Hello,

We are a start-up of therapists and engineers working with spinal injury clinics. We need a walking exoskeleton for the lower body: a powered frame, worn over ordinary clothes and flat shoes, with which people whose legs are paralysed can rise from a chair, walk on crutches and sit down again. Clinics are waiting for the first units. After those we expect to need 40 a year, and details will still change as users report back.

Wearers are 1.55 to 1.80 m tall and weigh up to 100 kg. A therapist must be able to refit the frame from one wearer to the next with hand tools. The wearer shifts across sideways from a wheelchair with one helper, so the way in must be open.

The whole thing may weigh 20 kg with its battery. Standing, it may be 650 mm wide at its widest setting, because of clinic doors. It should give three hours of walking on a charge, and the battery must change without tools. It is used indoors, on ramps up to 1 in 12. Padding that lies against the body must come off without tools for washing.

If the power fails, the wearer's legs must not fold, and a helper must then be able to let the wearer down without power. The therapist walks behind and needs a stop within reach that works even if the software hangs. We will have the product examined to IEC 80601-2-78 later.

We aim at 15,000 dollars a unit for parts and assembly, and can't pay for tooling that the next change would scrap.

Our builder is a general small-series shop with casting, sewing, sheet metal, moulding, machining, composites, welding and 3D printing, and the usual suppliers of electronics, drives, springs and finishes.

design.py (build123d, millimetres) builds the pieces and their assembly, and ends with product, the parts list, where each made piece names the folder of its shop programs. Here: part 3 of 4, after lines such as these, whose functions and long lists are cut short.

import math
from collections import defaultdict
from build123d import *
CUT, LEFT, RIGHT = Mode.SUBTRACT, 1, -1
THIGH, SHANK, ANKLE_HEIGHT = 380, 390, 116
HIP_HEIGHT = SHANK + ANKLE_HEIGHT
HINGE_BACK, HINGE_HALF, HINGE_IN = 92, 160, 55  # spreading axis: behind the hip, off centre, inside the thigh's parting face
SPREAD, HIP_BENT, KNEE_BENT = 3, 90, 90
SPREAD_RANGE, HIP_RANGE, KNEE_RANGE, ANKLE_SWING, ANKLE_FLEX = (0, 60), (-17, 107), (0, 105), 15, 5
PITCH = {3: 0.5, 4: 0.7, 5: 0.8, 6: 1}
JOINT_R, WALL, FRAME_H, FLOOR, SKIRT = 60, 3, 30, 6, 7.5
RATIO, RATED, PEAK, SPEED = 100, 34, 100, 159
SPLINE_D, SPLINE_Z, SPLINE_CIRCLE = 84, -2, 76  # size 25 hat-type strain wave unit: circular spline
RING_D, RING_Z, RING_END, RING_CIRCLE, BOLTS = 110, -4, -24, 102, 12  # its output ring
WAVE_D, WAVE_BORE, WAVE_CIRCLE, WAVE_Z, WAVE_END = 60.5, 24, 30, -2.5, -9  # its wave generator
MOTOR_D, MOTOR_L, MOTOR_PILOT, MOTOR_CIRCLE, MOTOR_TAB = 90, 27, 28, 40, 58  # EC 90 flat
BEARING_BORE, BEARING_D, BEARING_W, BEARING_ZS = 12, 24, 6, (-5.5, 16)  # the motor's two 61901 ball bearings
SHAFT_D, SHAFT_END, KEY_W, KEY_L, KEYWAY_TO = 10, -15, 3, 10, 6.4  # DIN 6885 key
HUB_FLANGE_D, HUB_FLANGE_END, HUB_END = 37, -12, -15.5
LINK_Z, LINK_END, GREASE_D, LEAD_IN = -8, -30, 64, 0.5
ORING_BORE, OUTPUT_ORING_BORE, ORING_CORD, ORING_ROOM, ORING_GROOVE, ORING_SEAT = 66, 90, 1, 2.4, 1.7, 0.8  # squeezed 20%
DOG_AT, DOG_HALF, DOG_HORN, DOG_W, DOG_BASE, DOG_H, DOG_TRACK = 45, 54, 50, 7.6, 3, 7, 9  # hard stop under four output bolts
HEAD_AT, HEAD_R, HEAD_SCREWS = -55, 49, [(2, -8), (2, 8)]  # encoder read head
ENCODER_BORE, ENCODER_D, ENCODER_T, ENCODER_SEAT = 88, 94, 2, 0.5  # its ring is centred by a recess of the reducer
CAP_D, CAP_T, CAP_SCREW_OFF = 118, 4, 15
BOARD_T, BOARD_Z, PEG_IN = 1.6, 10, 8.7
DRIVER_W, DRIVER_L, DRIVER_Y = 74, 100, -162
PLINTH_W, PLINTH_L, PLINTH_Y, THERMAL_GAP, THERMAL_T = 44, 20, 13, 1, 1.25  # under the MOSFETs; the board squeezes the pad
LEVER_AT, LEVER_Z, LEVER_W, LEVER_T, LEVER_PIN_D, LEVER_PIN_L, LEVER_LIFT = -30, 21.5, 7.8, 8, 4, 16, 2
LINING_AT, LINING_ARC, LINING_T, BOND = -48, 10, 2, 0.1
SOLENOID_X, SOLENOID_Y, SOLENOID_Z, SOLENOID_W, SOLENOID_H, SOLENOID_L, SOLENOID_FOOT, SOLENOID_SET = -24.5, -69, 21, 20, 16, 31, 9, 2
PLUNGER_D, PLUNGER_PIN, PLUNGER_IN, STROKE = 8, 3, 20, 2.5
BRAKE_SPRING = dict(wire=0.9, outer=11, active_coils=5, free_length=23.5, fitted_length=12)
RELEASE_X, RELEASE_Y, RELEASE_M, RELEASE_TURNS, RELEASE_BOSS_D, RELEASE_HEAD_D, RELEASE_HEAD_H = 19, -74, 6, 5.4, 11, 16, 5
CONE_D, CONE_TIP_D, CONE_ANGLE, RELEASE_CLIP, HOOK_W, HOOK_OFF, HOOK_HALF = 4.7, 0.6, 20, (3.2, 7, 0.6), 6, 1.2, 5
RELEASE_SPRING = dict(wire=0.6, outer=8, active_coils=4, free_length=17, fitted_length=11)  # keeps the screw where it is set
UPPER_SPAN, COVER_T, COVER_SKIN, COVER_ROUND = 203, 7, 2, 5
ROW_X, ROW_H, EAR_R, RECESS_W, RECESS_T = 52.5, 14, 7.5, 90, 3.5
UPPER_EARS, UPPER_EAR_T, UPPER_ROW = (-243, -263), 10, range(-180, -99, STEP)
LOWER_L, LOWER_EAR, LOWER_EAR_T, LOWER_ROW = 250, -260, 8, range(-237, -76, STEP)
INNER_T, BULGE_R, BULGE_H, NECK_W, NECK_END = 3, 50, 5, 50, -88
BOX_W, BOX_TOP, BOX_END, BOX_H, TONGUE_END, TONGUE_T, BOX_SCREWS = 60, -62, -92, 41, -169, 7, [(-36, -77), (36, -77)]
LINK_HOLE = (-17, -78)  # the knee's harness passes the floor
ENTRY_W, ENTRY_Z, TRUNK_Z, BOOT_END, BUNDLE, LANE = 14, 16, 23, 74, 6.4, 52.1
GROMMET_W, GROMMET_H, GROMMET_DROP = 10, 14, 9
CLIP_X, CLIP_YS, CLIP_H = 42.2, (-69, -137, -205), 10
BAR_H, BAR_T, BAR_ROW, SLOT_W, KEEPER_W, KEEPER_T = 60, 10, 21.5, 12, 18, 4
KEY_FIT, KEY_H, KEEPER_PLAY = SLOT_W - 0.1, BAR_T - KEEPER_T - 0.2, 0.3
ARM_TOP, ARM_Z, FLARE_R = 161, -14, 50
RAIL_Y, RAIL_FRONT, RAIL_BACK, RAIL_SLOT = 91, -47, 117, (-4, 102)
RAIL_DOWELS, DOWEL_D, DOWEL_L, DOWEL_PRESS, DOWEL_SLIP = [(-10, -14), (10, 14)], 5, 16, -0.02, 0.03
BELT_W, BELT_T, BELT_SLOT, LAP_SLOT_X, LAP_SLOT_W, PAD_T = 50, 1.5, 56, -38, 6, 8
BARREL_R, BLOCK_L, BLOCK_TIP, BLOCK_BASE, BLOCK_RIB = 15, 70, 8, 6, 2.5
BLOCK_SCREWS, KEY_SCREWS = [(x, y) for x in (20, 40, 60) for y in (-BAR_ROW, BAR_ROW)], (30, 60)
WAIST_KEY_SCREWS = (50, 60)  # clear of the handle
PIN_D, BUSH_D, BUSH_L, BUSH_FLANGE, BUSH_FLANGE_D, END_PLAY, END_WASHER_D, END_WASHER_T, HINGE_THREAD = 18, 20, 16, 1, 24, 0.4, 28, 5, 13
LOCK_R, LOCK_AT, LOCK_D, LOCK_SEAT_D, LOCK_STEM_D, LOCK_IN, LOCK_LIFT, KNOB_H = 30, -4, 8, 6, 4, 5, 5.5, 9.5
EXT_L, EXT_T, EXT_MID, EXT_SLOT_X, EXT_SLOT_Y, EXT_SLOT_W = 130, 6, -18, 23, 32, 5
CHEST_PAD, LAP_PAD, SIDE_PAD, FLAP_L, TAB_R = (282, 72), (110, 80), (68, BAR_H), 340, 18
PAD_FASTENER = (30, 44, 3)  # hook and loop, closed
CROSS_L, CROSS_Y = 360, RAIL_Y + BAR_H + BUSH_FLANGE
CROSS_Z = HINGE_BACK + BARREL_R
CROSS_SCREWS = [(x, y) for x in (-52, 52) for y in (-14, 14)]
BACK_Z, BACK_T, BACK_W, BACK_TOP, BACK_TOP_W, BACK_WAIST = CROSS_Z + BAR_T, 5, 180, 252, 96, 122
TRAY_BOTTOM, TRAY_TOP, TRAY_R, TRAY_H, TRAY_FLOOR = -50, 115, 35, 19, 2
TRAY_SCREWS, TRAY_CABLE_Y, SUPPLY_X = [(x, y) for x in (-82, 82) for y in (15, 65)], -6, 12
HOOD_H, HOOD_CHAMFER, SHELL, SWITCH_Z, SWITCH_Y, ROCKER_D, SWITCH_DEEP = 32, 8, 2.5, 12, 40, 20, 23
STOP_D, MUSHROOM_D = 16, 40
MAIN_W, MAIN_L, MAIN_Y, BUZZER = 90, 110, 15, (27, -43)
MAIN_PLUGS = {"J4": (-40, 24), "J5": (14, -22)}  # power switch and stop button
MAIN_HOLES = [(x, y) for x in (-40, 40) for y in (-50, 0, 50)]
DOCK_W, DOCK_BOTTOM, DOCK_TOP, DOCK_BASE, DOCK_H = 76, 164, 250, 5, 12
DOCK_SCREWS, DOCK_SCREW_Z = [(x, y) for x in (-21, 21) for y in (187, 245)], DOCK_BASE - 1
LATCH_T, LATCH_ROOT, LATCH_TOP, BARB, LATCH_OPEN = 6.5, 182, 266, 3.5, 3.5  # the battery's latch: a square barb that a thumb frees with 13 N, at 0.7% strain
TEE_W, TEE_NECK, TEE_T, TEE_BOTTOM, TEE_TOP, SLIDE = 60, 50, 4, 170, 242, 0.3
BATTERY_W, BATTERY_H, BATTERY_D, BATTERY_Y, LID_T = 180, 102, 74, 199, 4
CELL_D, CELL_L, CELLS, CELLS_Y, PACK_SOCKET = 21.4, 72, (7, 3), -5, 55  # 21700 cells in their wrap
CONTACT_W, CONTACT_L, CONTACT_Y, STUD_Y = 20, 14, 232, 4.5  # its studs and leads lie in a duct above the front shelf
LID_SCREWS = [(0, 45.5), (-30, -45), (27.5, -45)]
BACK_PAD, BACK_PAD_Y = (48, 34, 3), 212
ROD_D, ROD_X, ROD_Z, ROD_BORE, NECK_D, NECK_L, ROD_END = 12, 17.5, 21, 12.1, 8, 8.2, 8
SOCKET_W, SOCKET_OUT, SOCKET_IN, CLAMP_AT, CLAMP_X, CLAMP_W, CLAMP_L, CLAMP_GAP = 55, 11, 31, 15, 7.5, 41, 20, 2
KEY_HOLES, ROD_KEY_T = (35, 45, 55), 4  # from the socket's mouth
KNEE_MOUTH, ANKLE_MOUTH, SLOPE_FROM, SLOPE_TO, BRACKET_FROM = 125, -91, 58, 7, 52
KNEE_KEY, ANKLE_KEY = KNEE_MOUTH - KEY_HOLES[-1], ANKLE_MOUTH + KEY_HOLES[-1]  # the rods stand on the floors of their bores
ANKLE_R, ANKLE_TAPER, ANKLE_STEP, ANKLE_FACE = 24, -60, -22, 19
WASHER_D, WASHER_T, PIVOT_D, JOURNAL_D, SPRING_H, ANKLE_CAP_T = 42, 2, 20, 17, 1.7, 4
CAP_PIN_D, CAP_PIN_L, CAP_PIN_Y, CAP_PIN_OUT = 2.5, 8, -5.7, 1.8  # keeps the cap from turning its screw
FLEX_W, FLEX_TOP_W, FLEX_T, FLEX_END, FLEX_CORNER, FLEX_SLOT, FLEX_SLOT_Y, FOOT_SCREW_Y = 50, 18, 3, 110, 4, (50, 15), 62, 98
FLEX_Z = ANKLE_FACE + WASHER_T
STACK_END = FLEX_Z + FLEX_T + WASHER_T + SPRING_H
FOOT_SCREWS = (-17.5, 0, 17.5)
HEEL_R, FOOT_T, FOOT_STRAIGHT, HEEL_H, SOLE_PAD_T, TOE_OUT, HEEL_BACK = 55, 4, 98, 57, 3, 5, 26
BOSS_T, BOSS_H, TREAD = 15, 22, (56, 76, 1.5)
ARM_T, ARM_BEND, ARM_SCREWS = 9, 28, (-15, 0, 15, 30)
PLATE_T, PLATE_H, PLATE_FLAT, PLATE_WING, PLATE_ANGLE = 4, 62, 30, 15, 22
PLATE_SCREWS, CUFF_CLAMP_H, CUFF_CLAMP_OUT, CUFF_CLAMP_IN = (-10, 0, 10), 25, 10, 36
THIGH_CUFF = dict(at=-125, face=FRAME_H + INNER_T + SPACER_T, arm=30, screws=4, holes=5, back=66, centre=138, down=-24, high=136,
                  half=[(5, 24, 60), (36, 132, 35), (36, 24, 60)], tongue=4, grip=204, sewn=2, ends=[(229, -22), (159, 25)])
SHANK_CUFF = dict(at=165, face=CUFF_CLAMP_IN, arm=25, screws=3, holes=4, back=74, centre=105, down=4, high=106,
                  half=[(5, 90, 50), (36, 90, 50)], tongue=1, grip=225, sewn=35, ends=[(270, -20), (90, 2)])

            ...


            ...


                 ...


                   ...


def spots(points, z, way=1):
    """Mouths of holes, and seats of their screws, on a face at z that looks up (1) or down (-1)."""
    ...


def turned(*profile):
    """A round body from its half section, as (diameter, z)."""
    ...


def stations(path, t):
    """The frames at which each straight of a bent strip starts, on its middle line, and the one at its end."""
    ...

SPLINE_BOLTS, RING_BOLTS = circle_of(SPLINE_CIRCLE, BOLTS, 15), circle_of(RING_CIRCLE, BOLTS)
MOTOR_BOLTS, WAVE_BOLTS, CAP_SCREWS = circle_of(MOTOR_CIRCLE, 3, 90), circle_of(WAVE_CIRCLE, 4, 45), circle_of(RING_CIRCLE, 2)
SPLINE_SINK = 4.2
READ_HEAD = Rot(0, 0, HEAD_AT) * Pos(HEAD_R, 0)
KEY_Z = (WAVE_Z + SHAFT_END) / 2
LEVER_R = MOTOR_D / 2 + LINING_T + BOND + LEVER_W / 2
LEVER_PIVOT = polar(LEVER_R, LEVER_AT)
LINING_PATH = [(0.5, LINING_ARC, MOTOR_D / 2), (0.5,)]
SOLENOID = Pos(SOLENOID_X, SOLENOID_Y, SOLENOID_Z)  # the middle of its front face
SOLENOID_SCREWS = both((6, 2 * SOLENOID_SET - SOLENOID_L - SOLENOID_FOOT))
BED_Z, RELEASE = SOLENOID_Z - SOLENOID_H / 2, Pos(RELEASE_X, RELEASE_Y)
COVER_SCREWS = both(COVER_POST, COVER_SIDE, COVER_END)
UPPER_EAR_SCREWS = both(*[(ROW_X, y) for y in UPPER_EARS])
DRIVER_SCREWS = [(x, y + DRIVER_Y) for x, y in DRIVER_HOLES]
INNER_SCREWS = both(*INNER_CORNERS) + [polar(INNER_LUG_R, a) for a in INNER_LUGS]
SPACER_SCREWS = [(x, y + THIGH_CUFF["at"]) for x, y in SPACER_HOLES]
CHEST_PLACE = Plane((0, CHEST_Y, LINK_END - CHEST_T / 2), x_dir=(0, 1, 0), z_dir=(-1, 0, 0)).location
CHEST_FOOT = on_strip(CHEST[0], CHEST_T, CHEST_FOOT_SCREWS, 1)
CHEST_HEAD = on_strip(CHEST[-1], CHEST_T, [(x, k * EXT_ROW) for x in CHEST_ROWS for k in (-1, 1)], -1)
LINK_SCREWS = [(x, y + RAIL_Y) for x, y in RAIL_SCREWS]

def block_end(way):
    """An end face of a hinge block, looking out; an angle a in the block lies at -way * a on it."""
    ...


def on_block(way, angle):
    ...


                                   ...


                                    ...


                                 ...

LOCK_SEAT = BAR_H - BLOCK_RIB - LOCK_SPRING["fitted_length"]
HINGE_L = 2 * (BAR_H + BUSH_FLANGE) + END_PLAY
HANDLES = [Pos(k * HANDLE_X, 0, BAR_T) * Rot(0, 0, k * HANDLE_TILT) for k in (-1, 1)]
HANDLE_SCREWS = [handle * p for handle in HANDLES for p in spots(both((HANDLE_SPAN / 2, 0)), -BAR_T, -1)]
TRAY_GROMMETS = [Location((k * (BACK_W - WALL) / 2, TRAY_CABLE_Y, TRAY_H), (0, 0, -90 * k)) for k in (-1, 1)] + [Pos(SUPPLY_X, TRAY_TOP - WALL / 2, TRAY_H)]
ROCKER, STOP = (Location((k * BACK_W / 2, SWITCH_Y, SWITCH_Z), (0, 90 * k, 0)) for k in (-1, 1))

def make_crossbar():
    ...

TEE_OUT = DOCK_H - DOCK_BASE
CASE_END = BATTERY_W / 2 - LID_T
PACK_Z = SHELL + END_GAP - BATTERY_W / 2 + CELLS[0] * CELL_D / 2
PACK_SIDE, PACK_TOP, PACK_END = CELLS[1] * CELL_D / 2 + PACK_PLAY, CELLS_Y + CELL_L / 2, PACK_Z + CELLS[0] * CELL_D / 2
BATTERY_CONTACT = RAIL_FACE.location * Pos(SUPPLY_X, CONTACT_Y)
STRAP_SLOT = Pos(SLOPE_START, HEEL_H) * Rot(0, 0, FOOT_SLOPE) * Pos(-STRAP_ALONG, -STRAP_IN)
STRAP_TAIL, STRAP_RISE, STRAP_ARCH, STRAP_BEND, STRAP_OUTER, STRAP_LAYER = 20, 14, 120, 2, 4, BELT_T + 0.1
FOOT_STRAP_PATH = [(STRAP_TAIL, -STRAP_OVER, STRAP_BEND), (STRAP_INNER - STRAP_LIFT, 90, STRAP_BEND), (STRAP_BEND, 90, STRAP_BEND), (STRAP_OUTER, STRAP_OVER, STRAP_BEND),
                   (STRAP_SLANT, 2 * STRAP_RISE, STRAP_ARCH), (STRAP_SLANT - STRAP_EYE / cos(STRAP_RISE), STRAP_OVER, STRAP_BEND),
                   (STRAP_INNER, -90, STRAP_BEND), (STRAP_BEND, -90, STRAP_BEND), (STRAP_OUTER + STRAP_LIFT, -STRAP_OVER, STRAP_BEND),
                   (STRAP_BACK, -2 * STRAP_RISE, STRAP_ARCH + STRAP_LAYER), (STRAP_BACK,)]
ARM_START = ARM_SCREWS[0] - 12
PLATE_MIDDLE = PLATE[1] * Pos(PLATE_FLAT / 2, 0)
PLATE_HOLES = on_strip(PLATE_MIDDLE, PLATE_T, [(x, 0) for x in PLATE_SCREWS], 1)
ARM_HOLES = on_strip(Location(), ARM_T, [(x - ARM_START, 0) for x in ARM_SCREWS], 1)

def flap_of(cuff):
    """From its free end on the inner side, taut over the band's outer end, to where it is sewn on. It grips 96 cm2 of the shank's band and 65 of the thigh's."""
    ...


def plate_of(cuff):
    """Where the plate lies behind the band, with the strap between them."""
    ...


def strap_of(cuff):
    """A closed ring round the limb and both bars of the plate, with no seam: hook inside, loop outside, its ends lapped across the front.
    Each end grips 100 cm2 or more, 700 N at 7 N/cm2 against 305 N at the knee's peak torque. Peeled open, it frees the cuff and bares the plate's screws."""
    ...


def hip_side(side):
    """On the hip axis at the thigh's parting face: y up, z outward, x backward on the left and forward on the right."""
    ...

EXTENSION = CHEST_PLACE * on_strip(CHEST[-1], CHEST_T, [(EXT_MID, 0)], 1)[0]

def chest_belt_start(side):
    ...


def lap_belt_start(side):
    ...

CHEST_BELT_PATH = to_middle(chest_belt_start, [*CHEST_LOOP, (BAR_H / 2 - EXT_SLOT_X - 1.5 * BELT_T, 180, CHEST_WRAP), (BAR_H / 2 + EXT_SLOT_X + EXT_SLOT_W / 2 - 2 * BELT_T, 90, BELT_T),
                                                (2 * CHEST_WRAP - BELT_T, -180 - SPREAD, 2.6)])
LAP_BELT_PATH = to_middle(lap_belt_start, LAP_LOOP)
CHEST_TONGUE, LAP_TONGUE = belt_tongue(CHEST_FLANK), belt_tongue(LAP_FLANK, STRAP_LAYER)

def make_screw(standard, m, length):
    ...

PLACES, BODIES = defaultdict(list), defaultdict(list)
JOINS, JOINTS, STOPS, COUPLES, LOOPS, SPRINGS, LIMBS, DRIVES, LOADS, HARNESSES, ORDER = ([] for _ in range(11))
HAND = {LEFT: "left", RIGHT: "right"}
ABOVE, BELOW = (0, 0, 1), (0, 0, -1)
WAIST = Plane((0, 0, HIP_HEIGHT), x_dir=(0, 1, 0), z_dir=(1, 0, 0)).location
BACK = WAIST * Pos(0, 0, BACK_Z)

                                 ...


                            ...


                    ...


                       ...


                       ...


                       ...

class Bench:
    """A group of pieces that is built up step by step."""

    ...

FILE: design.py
def build_drive(name, frame_piece, frame, thigh, link_piece, link, output, side):
    """A hip or knee drive between its thigh frame and its output link."""
    rotor_body, bench = f"{name} rotor", Bench(f"{name} drive", thigh)
    bench.fit(link_piece, link, body=output)
    bench.fit("Output O-ring", link * Pos(0, 0, RING_END - ORING_SEAT / 2), body=output)
    hat, *_ = bench.step([bench.copy("Flexspline", link, output), bench.copy("Lip seal", link, output), bench.copy("Circular spline", frame), bench.copy("Crossed rollers", frame)], frame, ABOVE, 70)
    bench.fit("Encoder ring", link * Pos(0, 0, RING_Z - ENCODER_SEAT), body=output, glue=hat)
    hip = link_piece == "Hip link"
    turn = -side if hip else side
    dog = bench.fit("Stop dog", link * Pos(0, 0, RING_Z) * Rot(0, 0, 90 + turn * DOG_AT), body=output)
    under = [p for p in RING_BOLTS if Vector(p).get_angle(Vector(polar(1, 90 + turn * DOG_AT))) < DOG_HORN]
    bench.screw("Cap screw M4x28 with thread lock", link, spots(under, RING_Z + DOG_BASE), output)
    bench.screw("Cap screw M4x25 with thread lock", link, spots([p for p in RING_BOLTS if p not in under], RING_Z), output)
    sealed = Bench(f"{name} frame", thigh)
    housing = sealed.fit(frame_piece, frame)
    sealed.fit("O-ring", frame * Pos(0, 0, SPLINE_Z + ORING_SEAT / 2), BELOW)
    bench.take(sealed, frame, ABOVE, 60)
    bench.screw("Cap screw M4x10 with thread lock", frame, spots(SPLINE_BOLTS, FLOOR - SPLINE_SINK))
    head = bench.fit("Encoder read head", frame * READ_HEAD)
    bench.screw("Cap screw M3x6 with thread lock", frame * READ_HEAD, spots(HEAD_SCREWS, FLOOR + 2))

    motor, face = Bench(f"{name} motor", rotor_body), frame * Pos(0, 0, FLOOR)
    bearings = [motor.copy("Motor bearing", face * Pos(0, 0, z), thigh) for z in BEARING_ZS]
    stator, rotor, *_ = motor.step([motor.copy("Motor stator", face, thigh), motor.copy("Motor rotor", face), *bearings], frame, ABOVE, 0)
    motor.fit("Shaft key", frame * Pos(SHAFT_D / 2 - 1.8, 0, KEY_Z), (1, 0, 0), press=rotor)
    bench.take(motor, frame, ABOVE, 60)
    bench.screw("Countersunk screw M5x12 with thread lock", frame, spots(MOTOR_BOLTS, 0, -1))

    plug = Bench(f"{name} wave generator", rotor_body)
    cam = plug.fit("Wave generator", frame)
    plug.fit("Input hub", frame, BELOW)
    plug.screw("Cap screw M3x8 with thread lock", frame, spots(WAVE_BOLTS, HUB_FLANGE_END, -1))
    bench.take(plug, frame, BELOW, 45)
    bench.fit("Shaft washer", frame * Pos(0, 0, HUB_END - 1), BELOW, body=rotor_body)
    bench.screw("Cap screw M4x10 with thread lock", frame, spots([(0, 0)], HUB_END - 1, -1), rotor_body)
    bench.fit("O-ring", link * Pos(0, 0, LINK_END + ORING_SEAT / 2), BELOW, body=output)
    cap = link * Pos(0, 0, LINK_END) * Rot(0, 0, 90 + turn * CAP_SCREW_OFF)
    bench.fit("Joint cap", cap, BELOW, body=output)
    bench.screw("Cover screw M3x8", cap, spots(CAP_SCREWS, -CAP_T, -1), output)

    bench.fit("Thermal pad", frame * Pos(0, DRIVER_Y + PLINTH_Y, BOARD_Z - THERMAL_GAP), glue=housing)
    driver = bench.fit("Driver board", frame * Pos(0, DRIVER_Y, BOARD_Z))
    bench.screw("Cap screw M3x6 with thread lock", frame, spots(DRIVER_SCREWS, BOARD_Z + BOARD_T))

    limits = [a - (HIP_BENT if hip else KNEE_BENT) for a in (HIP_RANGE if hip else KNEE_RANGE)]
    JOINTS.append({"name": name, "type": "hinge", "on": output if hip else thigh, "moves": thigh if hip else output, "at": point(frame), "axis": toward(frame, 0, 0, -side), "range": limits,
                   **({} if hip else {"after": {f"{HAND[side]} brake": LEVER_LIFT}})})
    JOINTS.append({"name": rotor_body, "type": "hinge", "on": thigh, "moves": rotor_body, "at": point(face), "axis": toward(frame, 0, 0, side if hip else -side)})
    STOPS.extend({"joint": name, "at": a, "between": [dog, housing]} for a in limits)
    COUPLES.append({"follows": rotor_body, "drive": name, "ratio": -RATIO, "between": [cam, hat], "unit": True})
    DRIVES.append({"joint": name, "by": [stator, rotor], "rated": RATED, "peak": PEAK, "speed": SPEED, "brake": not hip})
    wire_drive(name, frame, housing, driver, stator, head, bench.steps[-1]["put"][0])
    return bench, housing, driver


def fit_release(bench, hand, place):
    release, head = Bench(f"{hand} release", f"{hand} release screw"), -RELEASE_SPRING["fitted_length"]
    screw = release.fit("Release screw", place)
    spring = release.fit("Release spring", place * Pos(0, 0, head), body=bench.body)
    bench.take(release, place, BELOW, 60)
    bench.fit("Release clip", place * Pos(0, 0, BED_Z) * Rot(0, 0, 90), (-1, 0, 0), 12, release.body)
    SPRINGS.append({"copy": spring, "from": [release.body, point(place, z=head)], "to": [bench.body, point(place)]})
    JOINTS.append({"name": release.name, "type": "screw", "on": bench.body, "moves": release.body, "at": point(place), "axis": toward(place, *ABOVE), "pitch": PITCH[RELEASE_M],
                   "range": [0, round(360 * RELEASE_TURNS)], "after": {f"{hand} brake": LEVER_LIFT}})


def fit_brake(bench, hand, frame, housing, driver):
    lever_body, plunger_body, place = f"{hand} brake lever", f"{hand} brake plunger", frame * SOLENOID
    unit, spring_l = Bench(f"{hand} solenoid", bench.body), BRAKE_SPRING["fitted_length"]
    plunger = unit.fit("Solenoid plunger", place, body=plunger_body)
    spring = unit.fit("Brake spring", place * Rot(-90, 0, 0), BELOW)
    solenoid = unit.fit("Solenoid", place, (0, -1, 0))
    bench.take(unit, frame, ABOVE, 40)
    bench.screw("Cap screw M3x6 with thread lock", place, spots(SOLENOID_SCREWS, BOARD_T - SOLENOID_H / 2))
    fit_release(bench, hand, frame * RELEASE)
    pin = bench.fit("Lever pin", frame * Pos(*LEVER_PIVOT, LEVER_Z + LEVER_T - LEVER_PIN_L), press=housing)
    shoe = Bench(f"{hand} brake shoe", lever_body)
    lever = shoe.fit("Brake lever", frame * Pos(0, 0, LEVER_Z))  # the inner cover keeps it on its pin
    start = Rot(0, 0, LINING_AT - LINING_ARC / 2 + 90) * Pos(-LINING_PATH[0][0], -(MOTOR_D + LINING_T) / 2, LEVER_Z + LEVER_T / 2)
    shoe.fit("Brake lining", frame * start, (0, 1, 0), glue=lever)
    bench.take(shoe, frame, ABOVE, 30)
    JOINTS.append({"name": f"{hand} brake", "type": "hinge", "on": bench.body, "moves": lever_body, "at": point(frame, *LEVER_PIVOT, LEVER_Z), "axis": toward(frame, *ABOVE), "range": [0, LEVER_LIFT]})
    JOINTS.append({"name": plunger_body, "type": "slide", "on": bench.body, "moves": plunger_body, "at": point(place), "axis": toward(place, 0, -1, 0), "range": [0, STROKE]})
    LOOPS.append({"between": [lever_body, plunger_body], "type": "slot", "at": point(frame, SOLENOID_X, -LEVER_R, LEVER_Z + 3), "axis": toward(frame, *ABOVE), "along": toward(frame, 1, 0, 0)})
    SPRINGS.append({"copy": spring, "from": [bench.body, point(place)], "to": [plunger_body, point(place, y=spring_l)]})
    wire_brake(hand, frame, solenoid, driver, pin)


def fit_cuff(bench, limb, cuff, link, side):
    """Arm, plate and strap. Band, liner and flap are made up on the bench, and only the strap holds them."""
    frame, along = link * backward(side), -side * cuff["down"]
    arm = frame * Plane((ARM_START, 0, cuff["face"] + ARM_T / 2), x_dir=(1, 0, 0), z_dir=(0, -1, 0)).location
    bench.fit(f"{limb} cuff arm", arm, (0, 1, 0))
    bench.screw("Countersunk screw M5x16 with thread lock", arm, ARM_HOLES[:cuff["screws"]])
    back = frame * Plane((cuff["back"], 0, cuff["centre"]), x_dir=(0, 0, 1), z_dir=(0, -1, 0)).location
    place = back * Pos(0, -PLATE_T / 2) * PLATE_MIDDLE.inverse()
    plate = bench.fit("Cuff plate", place, (-sin(PLATE_ANGLE), cos(PLATE_ANGLE), 0))
    LOADS.append({"on": plate, "newtons": round(1000 * PEAK / abs(cuff["at"]), -1), "way": toward(back, 0, math.copysign(1, cuff["at"]), 0), "at": point(back)})
    bench.screw("Countersunk screw M4x12 with thread lock", place, PLATE_HOLES)
    front, padded = place * plate_of(cuff).inverse(), Bench(f"{HAND[side]} {limb.lower()} cuff", bench.body)
    strap = bench.thread(f"{limb} cuff strap", front * strap_of(cuff)[0])
    front *= Pos(0, 0, along)
    band = padded.fit(f"{limb} cuff band", front)
    padded.fit(f"{limb} cuff flap", front * flap_of(cuff)[0], travel=150, sew=band)  # sewn at one end; its hook face grips the band's loop face
    padded.fit(f"{limb} cuff liner", front * Pos(0, (BELT_T + PAD_T) / 2), travel=150, glue=band)
    bench.take(padded, front, (0, 0, side * math.copysign(1, -cuff["at"])), cuff["high"])
    JOINS.extend([strap, wrapped, "tie"] for wrapped in (plate, band))  # wound round both, and shut by hook-and-loop

def build_thigh(side):
    hand, upper, lower = HAND[side], upper_frame(side), lower_frame(side)
    thigh = f"{hand} thigh"
    leg, housing, hip_driver = build_drive(f"{hand} hip", "Upper thigh frame", upper, thigh, "Hip link", hip_side(side), f"{hand} hip side", side)
    knee, knee_housing, knee_driver = build_drive(f"{hand} knee", f"{hand.title()} lower thigh frame", lower, thigh, "Knee bracket", shank_frame(side), f"{hand} shank", side)
    fit_brake(knee, hand, lower, knee_housing, knee_driver)
    grommet = knee.fit("Grommet", lower * Pos(0, WALL / 2 - LOWER_L, FRAME_H))
    leg.name = f"{hand} leg"
    leg.take(knee, upper, BELOW, 80)
    leg.screw("Cap screw M5x14 with thread lock", upper, spots(UPPER_EAR_SCREWS, UPPER_EAR_T - 4))
    joined = leg.screw("Cap screw M5x16 with thread lock", lower, spots(both((ROW_X, LOWER_EAR)), LOWER_EAR_T))
    wire_thigh(side, hip_driver, knee_driver, grommet, joined[0])
    leg.fit(f"{hand.title()} inner cover", lower * Pos(0, 0, FRAME_H))
    leg.screw("Cover screw M3x8", lower, spots(INNER_SCREWS, FRAME_H + INNER_T))
    leg.fit("Cable box", upper, BELOW)
    leg.screw("Cap screw M3x12 with thread lock", upper, spots(BOX_SCREWS, -TONGUE_T, -1))
    guide = leg.fit("Cable guide", upper)
    clips = [leg.fit("Cable clip", upper * Pos(-side * CLIP_X, y, FLOOR), glue=housing) for y in CLIP_YS]
    leg.fit("Cuff spacer", lower * Pos(0, THIGH_CUFF["at"], FRAME_H + INNER_T))
    leg.screw("Cap screw M4x16 with thread lock", lower, spots(SPACER_SCREWS, THIGH_CUFF["face"] - SPLINE_SINK))
    fit_cuff(leg, "Thigh", THIGH_CUFF, lower * Pos(0, THIGH_CUFF["at"]), side)
    return leg, (hip_driver, guide, clips)


def clamp_rods(bench, frame, key_y, clamp_y, rods):
    bench.fit("Rod key", frame * Pos(0, key_y, ROD_Z - ROD_KEY_T / 2), travel=20)
    bench.screw("Cap screw M4x10 with thread lock", frame, spots([(0, key_y)], ROD_Z + ROD_KEY_T / 2))
    clamp = bench.fit("Rod clamp", frame * Pos(0, clamp_y), travel=20)
    bench.screw("Cap screw M5x14 with thread lock", frame, spots(both((CLAMP_X, clamp_y)), SOCKET_OUT + 5, -1))
    JOINS.extend([clamp, rod, "clamp"] for rod in rods)


def build_foot(side, ankle):
    hand = HAND[side]
    foot, along, across = Bench(f"{hand} foot", f"{hand} foot"), Vector(side * cos(TOE_OUT), 0, sin(TOE_OUT)), Vector(-side * sin(TOE_OUT), 0, cos(TOE_OUT))
    floor = ankle * Plane(Vector(0, ANKLE_HEIGHT, FLEX_Z + FLEX_T + BOSS_T) + HEEL_BACK * along + HEEL_R * across, x_dir=along, z_dir=(0, -1, 0)).location
    inside = floor * Pos(0, 0, SOLE_PAD_T + FOOT_T)
    sole = foot.fit("Sole", floor * Pos(0, 0, SOLE_PAD_T))
    wall = foot.fit("Heel wall", inside, weld=sole)
    foot.fit("Foot boss", ankle * Pos(0, FOOT_SCREW_Y, FLEX_Z + FLEX_T) * backward(side), BELOW, weld=wall)
    foot.fit("Sole pad", floor, BELOW, glue=sole)
    foot.fit("Heel tread", inside * Pos(-2, 0), travel=70, glue=sole)
    slot = inside * Plane.XZ.location * STRAP_SLOT * Rot(0, 90, 0)
    strap = foot.thread("Foot strap", slot * Pos(HEEL_R - 2 * STRAP_BEND, 0.25) * stations(FOOT_STRAP_PATH, BELT_T)[2].inverse())
    JOINS.append([strap, wall, "tie"])  # a sewn eye at one side and hook-and-loop at the other
    plate = foot.fit("Flexible plate", ankle * Pos(0, 0, FLEX_Z), BELOW, body=f"{hand} ankle plate")
    foot.screw("Button screw M5x12 with thread lock", ankle, spots([(x, FOOT_SCREW_Y) for x in FOOT_SCREWS], FLEX_Z, -1))
    return foot, plate


def build_shank(leg, side):
    hand, shank = HAND[side], shank_frame(side)
    ankle, leg.body = shank * Pos(0, SHANK), f"{hand} shank"
    rods = [leg.fit("Shank rod", shank * Location((x, KNEE_KEY - ROD_END, ROD_Z), (-90, 0, 0)), travel=80) for x in (-ROD_X, ROD_X)]
    clamp_rods(leg, shank, KNEE_KEY, KNEE_MOUTH - CLAMP_AT, rods)
    block = leg.fit("Ankle block", ankle, (0, 1, 0), 80)
    clamp_rods(leg, ankle, ANKLE_KEY, ANKLE_MOUTH + CLAMP_AT, rods)
    leg.fit("Ankle bush", ankle, press=block)
    leg.fit("Cap pin", ankle * Pos(0, CAP_PIN_Y, STACK_END + CAP_PIN_OUT - CAP_PIN_L), press=block)
    washer = leg.fit("Friction washer", ankle * Pos(0, 0, ANKLE_FACE), body=f"{hand} ankle plate")  # both washers float, and slip on either face
    foot, plate = build_foot(side, ankle)
    leg.take(foot, ankle, ABOVE, 30)
    leg.fit("Friction washer", ankle * Pos(0, 0, FLEX_Z + FLEX_T), body=f"{hand} ankle plate")
    leg.fit("Disc spring", ankle * Pos(0, 0, STACK_END - SPRING_H))
    leg.fit("Ankle cap", ankle * Pos(0, 0, STACK_END))
    leg.screw("Countersunk screw M5x20 with thread lock", ankle, spots([(0, 0)], STACK_END + ANKLE_CAP_T))
    cuff = shank * Pos(0, SHANK_CUFF["at"])
    for piece, way in (("Inner cuff clamp", ABOVE), ("Outer cuff clamp", BELOW)):
        half = leg.fit(piece, cuff, way)
        JOINS.extend([half, rod, "clamp"] for rod in rods)
    leg.screw("Countersunk screw M5x20 with thread lock", cuff, spots(both((CLAMP_X, 0)), CUFF_CLAMP_OUT, -1))
    fit_cuff(leg, "Shank", SHANK_CUFF, cuff, side)
    JOINTS.append({"name": f"{hand} ankle", "type": "hinge", "on": f"{hand} shank", "moves": f"{hand} ankle plate", "at": point(ankle, z=FLEX_Z), "axis": toward(ankle, 0, 0, side),
                   "range": [-ANKLE_SWING, ANKLE_SWING], "holds_by": [washer, block], "after": {f"{hand} knee": -45}})
    JOINTS.append({"name": f"{hand} ankle flex", "type": "hinge", "on": f"{hand} ankle plate", "moves": f"{hand} foot", "at": point(ankle, 0, FLEX_SLOT_Y, FLEX_Z + FLEX_T / 2),
                   "axis": toward(ankle, 1, 0, 0), "range": [-ANKLE_FLEX, ANKLE_FLEX], "flexes": plate, "after": {f"{hand} hip": 3}})
    STOPS.extend({"joint": f"{hand} ankle", "at": a, "between": [plate, block]} for a in (-ANKLE_SWING, ANKLE_SWING))


def fit_hinge_block(bench, block, keeper_piece, key_screws):
    """Six screws into the hole rows. The keeper stays tight on the key, and lets the block slide while those are out."""
    bench.screw("Countersunk screw M5x16 with thread lock", block, spots(BLOCK_SCREWS, BLOCK_BASE - BARREL_R), travel=60)
    keeper = block * spots([(0, 0)], -BARREL_R - KEY_H, -1)[0]
    bench.fit(keeper_piece, keeper, travel=15)
    bench.screw("Countersunk screw M4x10 with thread lock", keeper, spots([(x, 0) for x in key_screws], KEEPER_T), travel=20)


def build_hinge(robot, side):
    hand, hip = HAND[side], hip_side(side)
    axis = Pos(HINGE_BACK, -side * HINGE_HALF, HIP_HEIGHT + CROSS_Y)
    place, fixed = axis * Plane((0, 0, 0), x_dir=(0, side, 0), z_dir=(-1, 0, 0)).location, Bench(f"{hand} waist hinge", "waist")
    upper = fixed.fit(f"{hand.title()} waist hinge block", place)
    fixed.fit("Hinge shaft", axis * Pos(0, 0, BAR_H / 2), travel=130, press=upper)
    lock, lock_body = Pos((place * on_block(side, LOCK_AT)).position), f"{hand} lock bolt"
    spring = fixed.fit("Lock spring", lock * Pos(0, 0, LOCK_SEAT), BELOW, 130)
    bolt = fixed.fit("Lock bolt", lock, BELOW, 140, lock_body)
    knob = fixed.fit("Lock knob", lock * Pos(0, 0, BAR_H), travel=20, body=lock_body)
    robot.take(fixed, place, ABOVE, 60)
    fit_hinge_block(robot, place, "Waist keeper", WAIST_KEY_SCREWS)

    place, swung = hip * Plane((side * HINGE_BACK, RAIL_Y, -HINGE_IN), x_dir=(-side, 0, 0), z_dir=BELOW).location, Bench(f"{hand} rail", f"{hand} hip side")
    lower = swung.fit(f"{hand.title()} leg hinge block", place)
    for way in (-1, 1):
        swung.fit("Hinge bush", place * block_end(way).location * Rot(180, 0, 0), BELOW, press=lower)
    rail = swung.fit("Depth rail", rail_place := hip * Pos(0, RAIL_Y, LINK_END - BAR_T) * backward(side))
    for x, y in RAIL_DOWELS:
        swung.fit("Rail dowel", rail_place * Pos(x, y), press=rail)
    fit_hinge_block(swung, place, "Keeper", KEY_SCREWS)
    robot.take(swung, axis, BELOW, 80)
    for end in spots([(0, 0)], BAR_H / 2) + spots([(0, 0)], BAR_H / 2 - HINGE_L, -1):
        robot.fit("Hinge washer", axis * end)
        robot.screw("Countersunk screw M6x16 with thread lock", axis * end, spots([(0, 0)], END_WASHER_T))
    limits = [a - SPREAD for a in SPREAD_RANGE]
    JOINTS.append({"name": f"{hand} lock", "type": "slide", "on": "waist", "moves": lock_body, "at": point(lock), "axis": ABOVE, "range": [0, LOCK_LIFT]})
    STOPS.extend([{"joint": f"{hand} lock", "at": 0, "between": [knob, upper]}, {"joint": f"{hand} lock", "at": LOCK_LIFT, "between": [bolt, upper]}])
    SPRINGS.append({"copy": spring, "from": [lock_body, point(lock, z=LOCK_SEAT)], "to": ["waist", point(lock, z=BAR_H - BLOCK_RIB)]})
    # The right leg opens first, as it carries the belts' flaps.
    JOINTS.append({"name": f"{hand} spread", "type": "hinge", "on": "waist", "moves": f"{hand} hip side", "at": point(axis, z=-BAR_H / 2), "axis": [0, 0, side], "range": limits,
                   "holds_by": [bolt, lower], "after": {"right lock": LOCK_LIFT, **({"right spread": limits[1], "left lock": LOCK_LIFT} if side == LEFT else {})}})
    STOPS.extend({"joint": f"{hand} spread", "at": a, "between": [bolt, lower]} for a in limits)


HOOD = BACK * Pos(0, 0, TRAY_H)
DOCK = BACK * Pos(0, 0, BACK_T)
BATTERY = Plane((BACK_Z + BACK_T + DOCK_H + SLIDE + BATTERY_D / 2, 0, HIP_HEIGHT + BATTERY_Y), x_dir=(1, 0, 0), z_dir=(0, -1, 0)).location


def build_battery():
    battery, cells, end = (Bench(name, "waist") for name in ("battery", "padded pack", "battery end"))
    case = battery.fit("Battery case", BATTERY)
    contact = battery.fit("Battery contact", BATTERY * BATTERY_CONTACT, BELOW, glue=case)
    pack = cells.fit("Battery pack", middle := BATTERY * Pos(0, CELLS_Y, PACK_Z))
    cells.fit("Pack cushion", middle * Location((0, -CELL_L / 2, 0), (90, 0, 0)), glue=pack)
    for turn in (0, 180):
        cells.fit("Pack end pad", middle * Rot(0, turn, 0) * Pos(0, 0, PACK_END - PACK_Z - 0.2), glue=pack)
    battery.take(cells, BATTERY, ABOVE, BATTERY_W)
    lid = end.fit("Battery lid", BATTERY * Pos(0, 0, CASE_END))
    gauge = end.fit("Battery gauge", BATTERY * Pos(0, 0, CASE_END), BELOW, glue=lid)
    battery.take(end, BATTERY, ABOVE, 40)
    battery.screw("Lid screw", BATTERY, spots(LID_SCREWS, CASE_END + LID_T - 2))
    wire_battery(pack, contact, gauge)
    return battery, case


def fit_pad(robot, piece, place, base, patches, way=ABOVE, body=None):
    """On closed pairs of hook and loop: one half is bonded to the base and the other to the pad, which peels off for washing."""
    fasteners = [robot.fit("Pad fastener", patch_place, way, body=body, glue=base) for patch_place in patches]
    pad = robot.fit(piece, place, way, body=body)
    JOINS.extend([pad, fastener, "glue"] for fastener in fasteners)


def fit_belt(robot, name, start, path, tongue, pad_at, patches_at):
    """Two halves that meet at the middle. A flap lengthens the right one in front, and a padded tongue the left one behind; all are loop outside, and all but the tongue are hook inside. The tongue is plain there, so that its pad's patches bond."""
    halves = {side: robot.thread(f"{name} belt", start(side), f"{HAND[side]} hip side") for side in HAND}
    x, _, z = (start(LEFT) * stations(path, BELT_T)[-1]).position
    middle = Plane((x + BELT_T / 2, 0, z), x_dir=(0, 1, 0), z_dir=(1, 0, 0)).location
    robot.fit("Belt flap", middle * Pos(0, 0, -2 * BELT_T), BELOW, body="right hip side", sew=halves[RIGHT])
    behind = robot.fit(f"{name} tongue", Pos(middle.position) * tongue[0], body="left hip side", sew=halves[LEFT])
    fit_pad(robot, f"{name} pad", middle * Pos(*pad_at, BELT_T + PAD_FASTENER[2]), behind, [middle * Pos(x, 0, BELT_T) for x in patches_at], body="left hip side")


def build_robot():
    robot, bar = Bench("robot", "waist"), WAIST * Pos(0, CROSS_Y, CROSS_Z)
    robot.fit("Crossbar", bar)
    for handle in HANDLES:
        robot.fit("Handle", bar * handle)
    robot.screw("Countersunk screw M4x16 with thread lock", bar, HANDLE_SCREWS)
    for side in HAND:
        build_hinge(robot, side)
    robot.fit("Back plate", BACK)
    robot.screw("Cap screw M5x14 with thread lock", BACK, spots([(x, y + CROSS_Y) for x, y in CROSS_SCREWS], BACK_T))
    main = robot.fit("Main board", BACK * Pos(0, MAIN_Y, BOARD_Z))
    robot.screw("Cap screw M3x6 with thread lock", BACK * Pos(0, MAIN_Y), spots(MAIN_HOLES, BOARD_Z + BOARD_T))
    grommets = [robot.fit("Grommet", BACK * place) for place in TRAY_GROMMETS]
    slide = Bench("dock", "waist")
    dock = slide.fit("Battery dock", DOCK)
    contact = slide.fit("Dock contact", DOCK * Pos(SUPPLY_X, CONTACT_Y), BELOW, glue=dock)
    robot.take(slide, DOCK, ABOVE, 40)
    robot.screw("Cover screw M3x8", DOCK, spots(DOCK_SCREWS, DOCK_SCREW_Z))
    for side, grommet in zip(HAND, grommets):
        hip, upper, robot.body = hip_side(side), upper_frame(side), f"{HAND[side]} hip side"
        leg, ends = build_thigh(side)
        build_shank(leg, side)
        robot.take(leg, hip, ABOVE, 250)
        hung = robot.screw("Cap screw M6x20 with thread lock", hip, spots(LINK_SCREWS, ARM_Z - 6))
        wire_leg(side, main, grommet, *ends, hung[0])
        robot.fit("Chest plate", hip * CHEST_PLACE, (0, 1, 0))
        robot.screw("Countersunk screw M4x12 with thread lock", hip * CHEST_PLACE, CHEST_FOOT)
        extension = robot.fit("Chest extension", hip * EXTENSION)
        robot.screw("Countersunk screw M4x10 with thread lock", hip * CHEST_PLACE, CHEST_HEAD)
        flank = hip * EXTENSION * Pos((SIDE_PAD[0] - EXT_L) / 2, 0, EXT_T)
        fit_pad(robot, "Side pad", flank * Pos(0, 0, PAD_FASTENER[2]), extension, [flank * Pos(x, 0) for x in (-17, 17)])
        robot.body = f"{HAND[side]} thigh"
        robot.fit("Thigh cover", upper * Pos(0, 0, FRAME_H))
        robot.screw("Cover screw M3x12", upper, spots(COVER_SCREWS, FRAME_H + COVER_T))
    robot.body, lid = "waist", Bench("controller cover", "waist")
    hood = lid.fit("Controller cover", HOOD)
    switches = [lid.fit("Power switch", HOOD * ROCKER, snap=hood), lid.fit("Stop button", HOOD * STOP)]
    lid.fit("Stop button nut", HOOD * STOP * Pos(0, 0, -SHELL - 4), BELOW, 30)
    wire_controller(main, contact, grommets[-1], *switches, robot.steps[-1]["put"][0])
    robot.take(lid, HOOD, ABOVE, 60)
    robot.screw("Cap screw M3x12 with thread lock", HOOD, spots(TRAY_SCREWS, 6))
    spine = BACK * Pos(0, BACK_PAD_Y, -PAD_FASTENER[2])
    fit_pad(robot, "Back pad", spine * Pos(0, 0, -BACK_PAD[2]), "Back plate-1", [spine * Rot(0, 0, 90)], BELOW)
    fit_belt(robot, "Lap", lap_belt_start, LAP_BELT_PATH, LAP_TONGUE, (-85, -12), (-82, -48))
    fit_belt(robot, "Chest", chest_belt_start, CHEST_BELT_PATH, CHEST_TONGUE, (0, 0), (-80, 0, 80))
    battery, case = build_battery()
    robot.take(battery, BATTERY, (0, 1, 0), 110)
    JOINS.append([case, dock, "snap"])
    LIMBS.append({"name": "battery latch", "of": dock, "box": [[-DOCK_W, LATCH_ROOT + 1, 0], [BARB - TEE_W / 2 + SLIDE, LATCH_TOP + 1, DOCK_H + 1]],
                  "at": point(DOCK, -(TEE_W + LATCH_T) / 2, LATCH_ROOT + 1, DOCK_H / 2), "axis": toward(DOCK, *ABOVE), "range": [0, LATCH_OPEN]})
    ORDER.extend(robot.steps)


# ======== Wiring
# VBAT, 25.2 V, 4 A in walking and up to 40 A for the seconds of rising: battery pack, dock contacts, supply harness, and the slow 25 A main fuse at the main board's inlet.
# That fuse bears 40 A for over 6 s, and is below what the PTFE wire (28 A) and the XT60 plugs (30 A) carry without end. The battery is charged off the robot.
# VM, 25.2 V, up to 20 A a leg: a 30 A relay and a 20 A fuse for each leg, leg harness, hip driver, knee harness, knee driver.
# A resistor from VLOGIC fills VM's capacitors before the relays close. The phases carry 6 A at the rated torque and 19 A at the peak.
# VLOGIC, 25.2 V, from a 1 A fuse of its own: through the power switch and the same harnesses to each board, which makes its +12V (relays, gate drivers, Hall sensors) and +3V3.
# RUN, 12 V, 160 mA: through the stop button to both relays' coils and to each driver. When it drops, by the button or by any loss of supply,
# each driver stops its bridge, shorts its motor and lets its brake fall, all without firmware; the relays then open without current.
# Each motor plugs into J3 of the driver beside it, its Hall sensors into J6, each encoder into J4, and a knee's brake solenoid into J9. There is no fan.
HEAVY, PHASE, SIGNAL, THIN, FINE = "AWG12 PTFE", "AWG14 silicone", "AWG24 silicone", "AWG26 PTFE", "AWG28 PTFE"
RAIL_LEAD = {"VM": (f"{HEAVY} red", 12), "GND": (f"{HEAVY} black", 12)}
LOGIC_LEAD = {"VLOGIC": (f"{THIN} orange", 0.2), "RUN": (f"{THIN} white", 0.01)}
CAN_PAIR = {"CANH": "yellow", "CANL": "green", "GND": "black"}  # the last is the screen's drain wire
BUS = [*LOGIC_LEAD, *CAN_PAIR]
MOTOR_LEAD = {"PHASE_A": (f"{PHASE} red", 6), "PHASE_C": (f"{PHASE} white", 6), "PHASE_B": (f"{PHASE} black", 6)}
HALL_LEAD = {net: (f"{THIN} {colour}", 0.02) for net, colour in (("+12V", "green"), ("GND", "blue"), ("HALL_1", "yellow"), ("HALL_2", "brown"), ("HALL_3", "grey"))}
ENCODER_LEAD = {net: (f"{FINE} {colour}", 0.03) for net, colour in
                (("+3V3", "red"), ("GND", "black"), ("ENC_CS", "white"), ("ENC_SCK", "green"), ("ENC_MISO", "yellow"), ("ENC_MOSI", "blue"))}
BRAKE_LEAD = {"VBRAKE": (f"{THIN} red", 0.4), "BRAKE": (f"{THIN} black", 0.4)}
SUPPLY_LEAD = {"GND": (f"{HEAVY} black", 20), "VBAT": (f"{HEAVY} red", 20)}
FREE = {"motor": 44, "Hall": 72, "encoder head": 34, "encoder": 45, "brake": 38, "knee head": 76, "knee signal head": 36, "knee loop": 135, "knee tail": 75, "knee signal tail": 40,
        "leg tail": 80, "leg signal tail": 46, "hip loop": 365, "round the motor": 95, "past the post": 71, "clips": 70, "hip tail": 118, "hip signal tail": 79,
        "dock": 125, "supply tail": 34, "power switch": 85, "stop button": 100, "battery": 125, "gauge": 105}  # free lengths
KNEE_SLACK = [(-14, -74, -18), (4, -69, -26), (21, -80, -22), (12, -98, -21)]


def wires(lead, a, b): return [[net, f"{a}.{pin}", f"{b}.{pin}", *wire] for pin, (net, wire) in enumerate(lead.items(), 1)]
def socket(board, ref): return {"board": board, "ref": ref}
def grip(copy, frame, x=0, y=0, z=0): return {"by": copy, "at": point(frame, x, y, z), "along": toward(frame, 0, 1, 0)}


def wire_end(copy, by, frame, at, out, row, pitch):
    return {"on": copy, "by": by, "at": point(frame, *at), "out": toward(frame, *out), "row": toward(frame, *row), "pitch": pitch}


def harness(name, after, lead, ends, via, holds=None, **run):
    HARNESSES.append({"name": name[0].upper() + name[1:], "after": after, "ends": ends, "holds": holds or {}, "runs": [{"via": via, **run}], "wires": wires(lead, *ends)})
    return HARNESSES[-1]


def add_signals(bus, ends, *branches):
    """Logic supply, RUN and the CAN pair share the motor rail's sleeve, and leave it for plugs of their own."""
    a, b = ends
    bus["ends"] |= ends
    bus["runs"] += branches
    bus["wires"] += wires(LOGIC_LEAD, a, b)
    bus["cables"] = [{"kind": "2x0.14 screened twisted pair robot cable", "d": 2.4, "from": a, "to": b,
                      "cores": [[net, *[str(BUS.index(net) + 1)] * 2, colour, 0.05] for net, colour in CAN_PAIR.items()]}]


def wire_drive(name, frame, housing, driver, stator, head, after):
    harness(f"{name} motor", after, MOTOR_LEAD,
            {"motor": wire_end(stator, "lead", frame, (-1, -MOTOR_TAB, FLOOR + 9), (0, -1, 0), (1, 0, 0), 4), "driver": socket(driver, "J3")},
            ["motor", FREE["motor"], "driver"])
    harness(f"{name} Hall", after, HALL_LEAD,
            {"motor": wire_end(stator, "lead", frame, (10.5, -MOTOR_TAB, FLOOR + 9), (0, -1, 0), (1, 0, 0), 1), "driver": socket(driver, "J6")},
            ["motor", FREE["Hall"], point(frame, 10, -80, 15), point(frame, 14, -105, 24), "driver"], cover="twisted")
    harness(f"{name} encoder", after, ENCODER_LEAD,
            {"head": wire_end(head, "lead", frame * READ_HEAD, (3, 0, FLOOR + 4), ABOVE, (0, 1, 0), 0.9), "driver": socket(driver, "J4")},
            ["head", FREE["encoder head"], point(frame, 29, -50, 16), "floor", FREE["encoder"], "driver"],  # held down, clear of a knee's brake lever
            {"floor": {"by": "glue", "on": housing, "at": point(frame, 29.5, -70, FLOOR + 1.6), "along": toward(frame, 0, 1, 0)}}, cover="twisted")


def wire_brake(hand, frame, solenoid, driver, after):
    harness(f"{hand} brake", after, BRAKE_LEAD,
            {"coil": wire_end(solenoid, "lead", frame * SOLENOID, (-7.5, -SOLENOID_L, 5), (0, -1, 0), (1, 0, 0), 1.5), "driver": socket(driver, "J9")},
            ["coil", FREE["brake"], "driver"], cover="twisted")


def wire_thigh(side, hip_driver, knee_driver, grommet, after):
    upper, (x, y) = upper_frame(side), LINK_HOLE
    holds = {"fork": {"at": point(upper, x, y, 1), "along": toward(upper, *BELOW)}, "grommet": grip(grommet, lower_frame(side), 0, WALL / 2 - LOWER_L, FRAME_H - GROMMET_DROP)}
    bus = harness(f"{HAND[side]} knee bus", after, RAIL_LEAD, {"hip": socket(hip_driver, "J1"), "knee": socket(knee_driver, "J2")},
                  ["fork", FREE["knee loop"], *[point(upper, *p) for p in KNEE_SLACK], "grommet"], holds, cover="braid")
    add_signals(bus, {"hip signal": socket(hip_driver, "J7"), "knee signal": socket(knee_driver, "J8")},
                ["hip", FREE["knee head"], "fork"], ["hip signal", FREE["knee signal head"], "fork"],
                ["grommet", FREE["knee tail"], "knee"], ["grommet", FREE["knee signal tail"], "knee signal"])


def wire_leg(side, main, grommet, driver, guide, clips, after):
    upper, hip, (rail, signal) = upper_frame(side), hip_side(side), ("J2", "J7") if side == LEFT else ("J3", "J8")
    *inside, post = [point(upper, -side * x, y, TRUNK_Z) for x, y in ((3, 57), *[polar(LANE + 0.5, a) for a in (75, 55, 35, 15)], (LANE - 1, -30))]
    holds = {"grommet": grip(grommet, BACK * TRAY_GROMMETS[side == RIGHT], z=-GROMMET_DROP), "boot": grip(guide, upper, 0, BOOT_END - 3, TRUNK_Z),
             "guide": grip(guide, upper, -side * LANE, 0, TRUNK_Z),
             **{f"clip{k}": grip(clip, upper, -side * CLIP_X, y, FLOOR + CLIP_H) for k, (clip, y) in enumerate(zip(clips, CLIP_YS), 1)}}
    fused = {f"VM_{HAND[side].upper()}>VM": RAIL_LEAD["VM"], "GND": RAIL_LEAD["GND"]}
    bus = harness(f"{HAND[side]} leg", after, fused, {"main": socket(main, rail), "hip": socket(driver, "J2")},
                  ["grommet", FREE["hip loop"], point(hip, side * 165, 0, -30), point(hip, side * 140, 0, 25), "boot", FREE["round the motor"], *inside,
                   "guide", FREE["past the post"], post, "clip1", FREE["clips"], "clip2", FREE["clips"], "clip3"], holds, cover="braid")
    add_signals(bus, {"main signal": socket(main, signal), "hip signal": socket(driver, "J8")},
                ["main", FREE["leg tail"], "grommet"], ["main signal", FREE["leg signal tail"], "grommet"],
                ["clip3", FREE["hip tail"], point(upper, -side * 22, -238, FLOOR + CLIP_H), point(upper, -side * 12, -254, FLOOR + CLIP_H), "hip"], ["clip3", FREE["hip signal tail"], point(upper, -side * 20, -234, FLOOR + 4), "hip signal"])


def wire_battery(pack, contact, gauge):
    board = BATTERY * Pos(0, CELLS_Y + CELL_L / 2 + 4.5, PACK_Z + PACK_SOCKET)
    harness("battery", "@padded pack", SUPPLY_LEAD,
            {"pack": {**wire_end(pack, "XT60", board, (3, 0, 0), ABOVE, (1, 0, 0), 7.2), "fitted_in_place": True},
             "contact": wire_end(contact, "lead", BATTERY * BATTERY_CONTACT, (0, STUD_Y, TEE_OUT + SHELL + 1.5), ABOVE, (-1, 0, 0), 8)},
            ["pack", FREE["battery"], point(BATTERY, -8, 38, 73), point(BATTERY, -21, 40, 55), point(BATTERY, -17, 40, 5), "contact"])
    harness("gauge", "@padded pack", {"GND": (f"{SIGNAL} black", 0.01), "GAUGE": (f"{SIGNAL} red", 0.01)},
            {"pack": wire_end(pack, "lead", board, (18, 0, 0), ABOVE, (1, 0, 0), 2),
             "gauge": wire_end(gauge, "solder", BATTERY, (-8, 0, CASE_END - 3), BELOW, (1, 0, 0), 3)},
            ["pack", FREE["gauge"], point(BATTERY, 16, 37, 66), point(BATTERY, 12, 27, 74), point(BATTERY, 13, -5, 73), point(BATTERY, 0, -14, 72), "gauge"], cover="twisted")


def wire_controller(main, contact, grommet, rocker, stop, after):
    harness("supply", contact, SUPPLY_LEAD,  # the flat pair is built up with tape where its grommet grips it
            {"dock": wire_end(contact, "lead", DOCK, (SUPPLY_X, CONTACT_Y - CONTACT_L / 2, 1.9), (0, -1, 0), (-1, 0, 0), 3.2), "main": {**socket(main, "J1"), "after": "@dock"}},
            ["dock", FREE["dock"], "grommet", FREE["supply tail"], "main"], {"grommet": {**grip(grommet, BACK * TRAY_GROMMETS[-1], z=-GROMMET_DROP), "after": "@dock"}}, cover="bonded")
    for name, switch, place, ref, nets in (("power switch", rocker, ROCKER, "J4", ("SW_IN", "VLOGIC")), ("stop button", stop, STOP, "J5", ("+12V", "RUN"))):
        x, y = MAIN_PLUGS[ref]
        harness(name, after, {net: (f"{SIGNAL} {colour}", 0.5) for net, colour in zip(nets, ("orange", "white"))},
                {"main": socket(main, ref), "switch": wire_end(switch, "solder", HOOD * place, (0, 0, -SWITCH_DEEP), BELOW, (0, 1, 0), 7)},
                ["main", FREE[name], point(HOOD, x + math.copysign(20, x), y + MAIN_Y + 18, 20), "switch"], cover="twisted")


# ======== Pieces
BLACK, BLUE, NYLON, WEBBING = "#1b1b1d anodised", "#3f9fe0 paint", "#19191a plastic", "#161618 fabric"
STRONG, ALLOY, SHEET, STAINLESS = "aluminium 7075-T6", "aluminium 6061-T6", "aluminium 5052-H32", "stainless steel 303"
MADE = {
    **dict.fromkeys(["Crossbar", "Left waist hinge block", "Right waist hinge block", "Left leg hinge block", "Right leg hinge block", "Depth rail", "Hip link",
                     "Upper thigh frame", "Left lower thigh frame", "Right lower thigh frame",
                     "Knee bracket", "Shank rod", "Rod clamp", "Ankle block", "Chest plate", "Thigh cuff arm", "Shank cuff arm", "Cuff plate"], (STRONG, BLACK)),
    **dict.fromkeys(["Back plate", "Chest extension", "Cuff spacer", "Inner cuff clamp", "Outer cuff clamp", "Hinge washer", "Ankle cap", "Handle", "Brake lever"], (ALLOY, BLACK)),
    **dict.fromkeys(["Keeper", "Waist keeper"], (SHEET, BLACK)),
    **dict.fromkeys(["Thigh cover", "Left inner cover", "Right inner cover", "Joint cap", "Foot boss"], (ALLOY, BLUE)),
    **dict.fromkeys(["Sole", "Heel wall"], (SHEET, BLUE)),
    **dict.fromkeys(["Cable box", "Cable guide", "Controller cover", "Battery dock", "Battery case", "Battery lid"], ("PA12", NYLON)),
    **dict.fromkeys(["Thigh cuff band", "Shank cuff band", "Foot strap", "Chest belt", "Lap belt", "Belt flap", "Thigh cuff flap", "Shank cuff flap",
                     "Thigh cuff strap", "Shank cuff strap", "Chest tongue", "Lap tongue"], ("fabric", WEBBING)),
    **dict.fromkeys(["Thigh cuff liner", "Shank cuff liner"], ("foam", "#1a2142 fabric")),
    **dict.fromkeys(["Chest pad", "Lap pad", "Side pad", "Pack cushion", "Pack end pad"], ("foam", WEBBING)),
    **dict.fromkeys(["Sole pad", "Heel tread"], ("rubber NR", "black rubber")),
    **dict.fromkeys(["Ankle bush", "Hinge bush"], ("phosphor bronze", "bronze")),
    **dict.fromkeys(["Lock spring", "Brake spring", "Release spring"], ("spring steel", "steel")),
    **dict.fromkeys(["Hinge shaft", "Stop dog", "Lock bolt"], ("alloy steel 42CrMo4", "blackened steel")),  # quenched and tempered bar, 30 HRC
    "Release screw": ("free-cutting steel 11SMnPb30", "blackened steel"),
    "Rod key": ("stainless steel 304", "stainless steel"), "Flexible plate": ("stainless spring steel 301", "stainless steel"),
    "Input hub": (STAINLESS, "stainless steel"), "Friction washer": ("acetal (POM)", NYLON), "Brake lining": ("rubber NBR", "black rubber"),
    "Driver board": ("FR4", "green plastic"), "Main board": ("FR4", "green plastic"), "Thermal pad": ("silicone", "grey rubber"), "Back pad": ("foam", "#9a5f3c fabric"),
}
REDUCER = "strain wave reducer SHD-25-100-2SH, size 25, 100:1, with crossed roller bearing, lip seal and encoder seat"
MOTOR = "flat brushless motor EC 90 flat, 24 V 90 W, 0.44 N m, with Hall sensors and ball bearings"
PULL_SOLENOID = "pull solenoid 10 ohm, 1.5 W holding, 20 N at 2.5 mm on a pulse of 1.8 A"  # wound to lift with a warm coil on an empty pack
SCREWS = {  # the lock is a nylon patch, which bears being undone when the robot is fitted to a wearer
    **{f"Cap screw M{m}x{n} with thread lock": ("ISO4762", m, n) for m, n in ((3, 6), (3, 8), (3, 12), (4, 10), (4, 16), (4, 25), (4, 28), (5, 14), (5, 16), (6, 20))},
    **{f"Countersunk screw M{m}x{n} with thread lock": ("ISO10642", m, n) for m, n in ((4, 10), (4, 12), (4, 16), (5, 12), (5, 16), (5, 20), (6, 16))},
    "Cover screw M3x8": ("ISO10642", 3, 8), "Cover screw M3x12": ("ISO10642", 3, 12), "Button screw M5x12 with thread lock": ("ISO7380", 5, 12),
}


def folder(piece): return piece.lower().replace(" ", "_")
def threads(m, points, z0, z1): return [{"male": False, "d": m, "pitch": PITCH[m], "from": [x, y, z0], "to": [x, y, z1]} for x, y in points]


def make_lid_screw():
    with BuildPart() as screw:
        turned((0, -9.5), (0.6, -9.5), (2.9, -7.2), (2.9, 0), (5.5, 0), (5.5, 1.4), (3.6, 2.4), (0, 2.4))
    return screw.part


BOUGHT = {
    "Circular spline": {"bought": REDUCER, "finish": "steel", "material": "steel", "grams": 285, "threads": threads(4, SPLINE_BOLTS, SPLINE_Z, SPLINE_Z - 8)},
    "Flexspline": {"bought": REDUCER, "finish": "steel", "material": "steel", "grams": 500},
    "Crossed rollers": {"bought": REDUCER, "finish": "chrome", "material": "bearing steel 100Cr6", "grams": 26},
    "Lip seal": {"bought": REDUCER, "finish": "black rubber", "material": "rubber NBR", "grams": 4},
    "Wave generator": {"bought": REDUCER, "finish": "steel", "material": "steel", "grams": 95, "threads": threads(3, WAVE_BOLTS, WAVE_END, WAVE_Z)},
    "Motor stator": {"bought": MOTOR, "finish": "copper", "grams": 368, "threads": threads(5, MOTOR_BOLTS, 0, 7.5)},
    "Motor rotor": {"bought": MOTOR, "finish": "steel", "material": "steel", "grams": 210, "threads": threads(4, [(0, 0)], SHAFT_END - FLOOR, SHAFT_END - FLOOR + 10)},
    "Motor bearing": {"bought": MOTOR, "finish": "chrome", "material": "bearing steel 100Cr6", "grams": 11},
    "Encoder ring": {"bought": "absolute encoder's magnetic ring 88 x 94 x 2", "finish": "dark grey plastic", "material": "steel", "grams": 11},

    "Encoder read head": {"bought": "absolute encoder read head, 17 bit, SPI, 3.3 V, with lead", "finish": "black plastic", "grams": 4},
    "Shaft key": {"bought": "parallel key DIN 6885 A 3x3x10", "finish": "steel", "material": "steel", "grams": 0.7},
    "Shaft washer": {"bought": "large washer DIN 9021 M4", "finish": "zinc steel", "material": "steel", "grams": 0.8},
    "O-ring": {"bought": f"ORING {ORING_BORE}x{ORING_CORD}", "material": "rubber NBR"},
    "Output O-ring": {"bought": f"ORING {OUTPUT_ORING_BORE}x{ORING_CORD}", "material": "rubber NBR"},
    "Solenoid": {"bought": PULL_SOLENOID, "finish": "zinc steel", "material": "steel", "grams": 52},
    "Solenoid plunger": {"bought": PULL_SOLENOID, "finish": "steel", "material": "steel", "grams": 16},
    "Lever pin": {"bought": f"ISO2338 {LEVER_PIN_D}x{LEVER_PIN_L}"},
    "Release clip": {"bought": f"DIN6799 {RELEASE_CLIP[0]}"},
    "Rail dowel": {"bought": f"ISO2338 {DOWEL_D}x{DOWEL_L}"},
    "Cap pin": {"bought": f"ISO2338 {CAP_PIN_D}x{CAP_PIN_L}"},
    "Lock knob": {"bought": "high knurled nut DIN 466 M4 with thread lock", "finish": "blackened steel", "material": "steel", "grams": 7, "threads": threads(LOCK_STEM_D, [(0, 0)], 0, KNOB_H)},
    "Disc spring": {"bought": "disc spring DIN 2093 40 x 20.4 x 1, 2.3 free", "finish": "blackened steel", "material": "spring steel", "grams": 7, "flexible": True},
    "Grommet": {"bought": "slide-in split grommet for 6 mm cable", "finish": "black rubber", "material": "rubber EPDM", "grams": 1.2},
    "Cable clip": {"bought": "self-adhesive cable clip for 6 mm cable", "finish": "white plastic", "material": "PA6", "grams": 0.6},
    "Power switch": {"bought": "round snap-in rocker switch 20 mm, 30 V DC 6 A", "finish": "black plastic", "material": "PA6", "grams": 6},
    "Stop button": {"bought": "emergency stop button 16 mm, latching 40 mm mushroom, normally closed, 30 V DC 2 A", "finish": "#c0281e plastic", "material": "PA6", "grams": 22,
                    "threads": [{"male": True, "d": STOP_D, "pitch": 1, "from": [0, 0, 0], "to": [0, 0, -10]}]},
    "Stop button nut": {"bought": "panel ring nut M16x1", "finish": "black plastic", "material": "PA6", "grams": 0.6,
                        "threads": [{"male": False, "d": STOP_D, "pitch": 1, "from": [0, 0, 0], "to": [0, 0, 4]}]},
    "Dock contact": {"bought": "two-pole sprung battery contact 30 V 50 A, with leads", "finish": "black plastic", "material": "PA6", "grams": 5},
    "Battery contact": {"bought": "two-pole battery contact pad 30 V 50 A", "finish": "black plastic", "material": "PA6", "grams": 8},
    "Battery pack": {"bought": "lithium-ion battery pack 7S3P 21700, 25.2 V 13.5 Ah, 340 Wh, with 45 A protection board and thermistor", "finish": "#2f6fb5 plastic", "grams": 1520},
    "Battery gauge": {"bought": "charge gauge display for 7 cells, 30 V 5 mA", "finish": "#08080c plastic", "material": "ABS", "grams": 14},
    "Lid screw": {"bought": "TAPPING 2.9x9.5"},
    "Pad fastener": {"bought": "self-adhesive hook-and-loop patch 30 x 44, both halves, 3 thick when closed", "finish": WEBBING, "material": "fabric", "grams": 0.9},
    **{name: {"bought": f"{standard} M{m}x{n}", "finish": "blackened steel" if m == 3 else "zinc steel"} for name, (standard, m, n) in SCREWS.items()},
}


STAND, SEATED, SWING, STRIKE, PUSH = (0, 0), (HIP_BENT, KNEE_BENT), (35, 55), (20, 5), (-12, 3)


def pose(left, right):
    """Joint values from each leg's hip and knee flexion. Only the floor turns an ankle; in the air its friction keeps the toes up, as the push-off left them."""
    return {f"{HAND[side]} {joint}": value for side, (hip, knee) in zip(HAND, (left, right))
            for joint, value in (("hip", hip - HIP_BENT), ("knee", knee - KNEE_BENT), ("ankle", knee - hip)) if joint != "ankle" or (hip, knee) not in (SWING, STRIKE)}


def brakes(lift): return {"move": {f"{hand} brake": lift for hand in HAND.values()}, "seconds": 0.2}
def copies(piece, shape): return [place * shape for place in PLACES[piece]]
def screws(piece): return copies(piece, make_screw(*SCREWS[piece]))


if __name__ == "__main__":
    build_robot()
    assembly = Compound(children=[
        *copies("Crossbar", make_crossbar()),  # Crossbar
        *copies("Left waist hinge block", make_left_waist_hinge_block()),  # Left waist hinge block
        *copies("Right waist hinge block", make_right_waist_hinge_block()),  # Right waist hinge block
        *copies("Left leg hinge block", make_left_leg_hinge_block()),  # Left leg hinge block
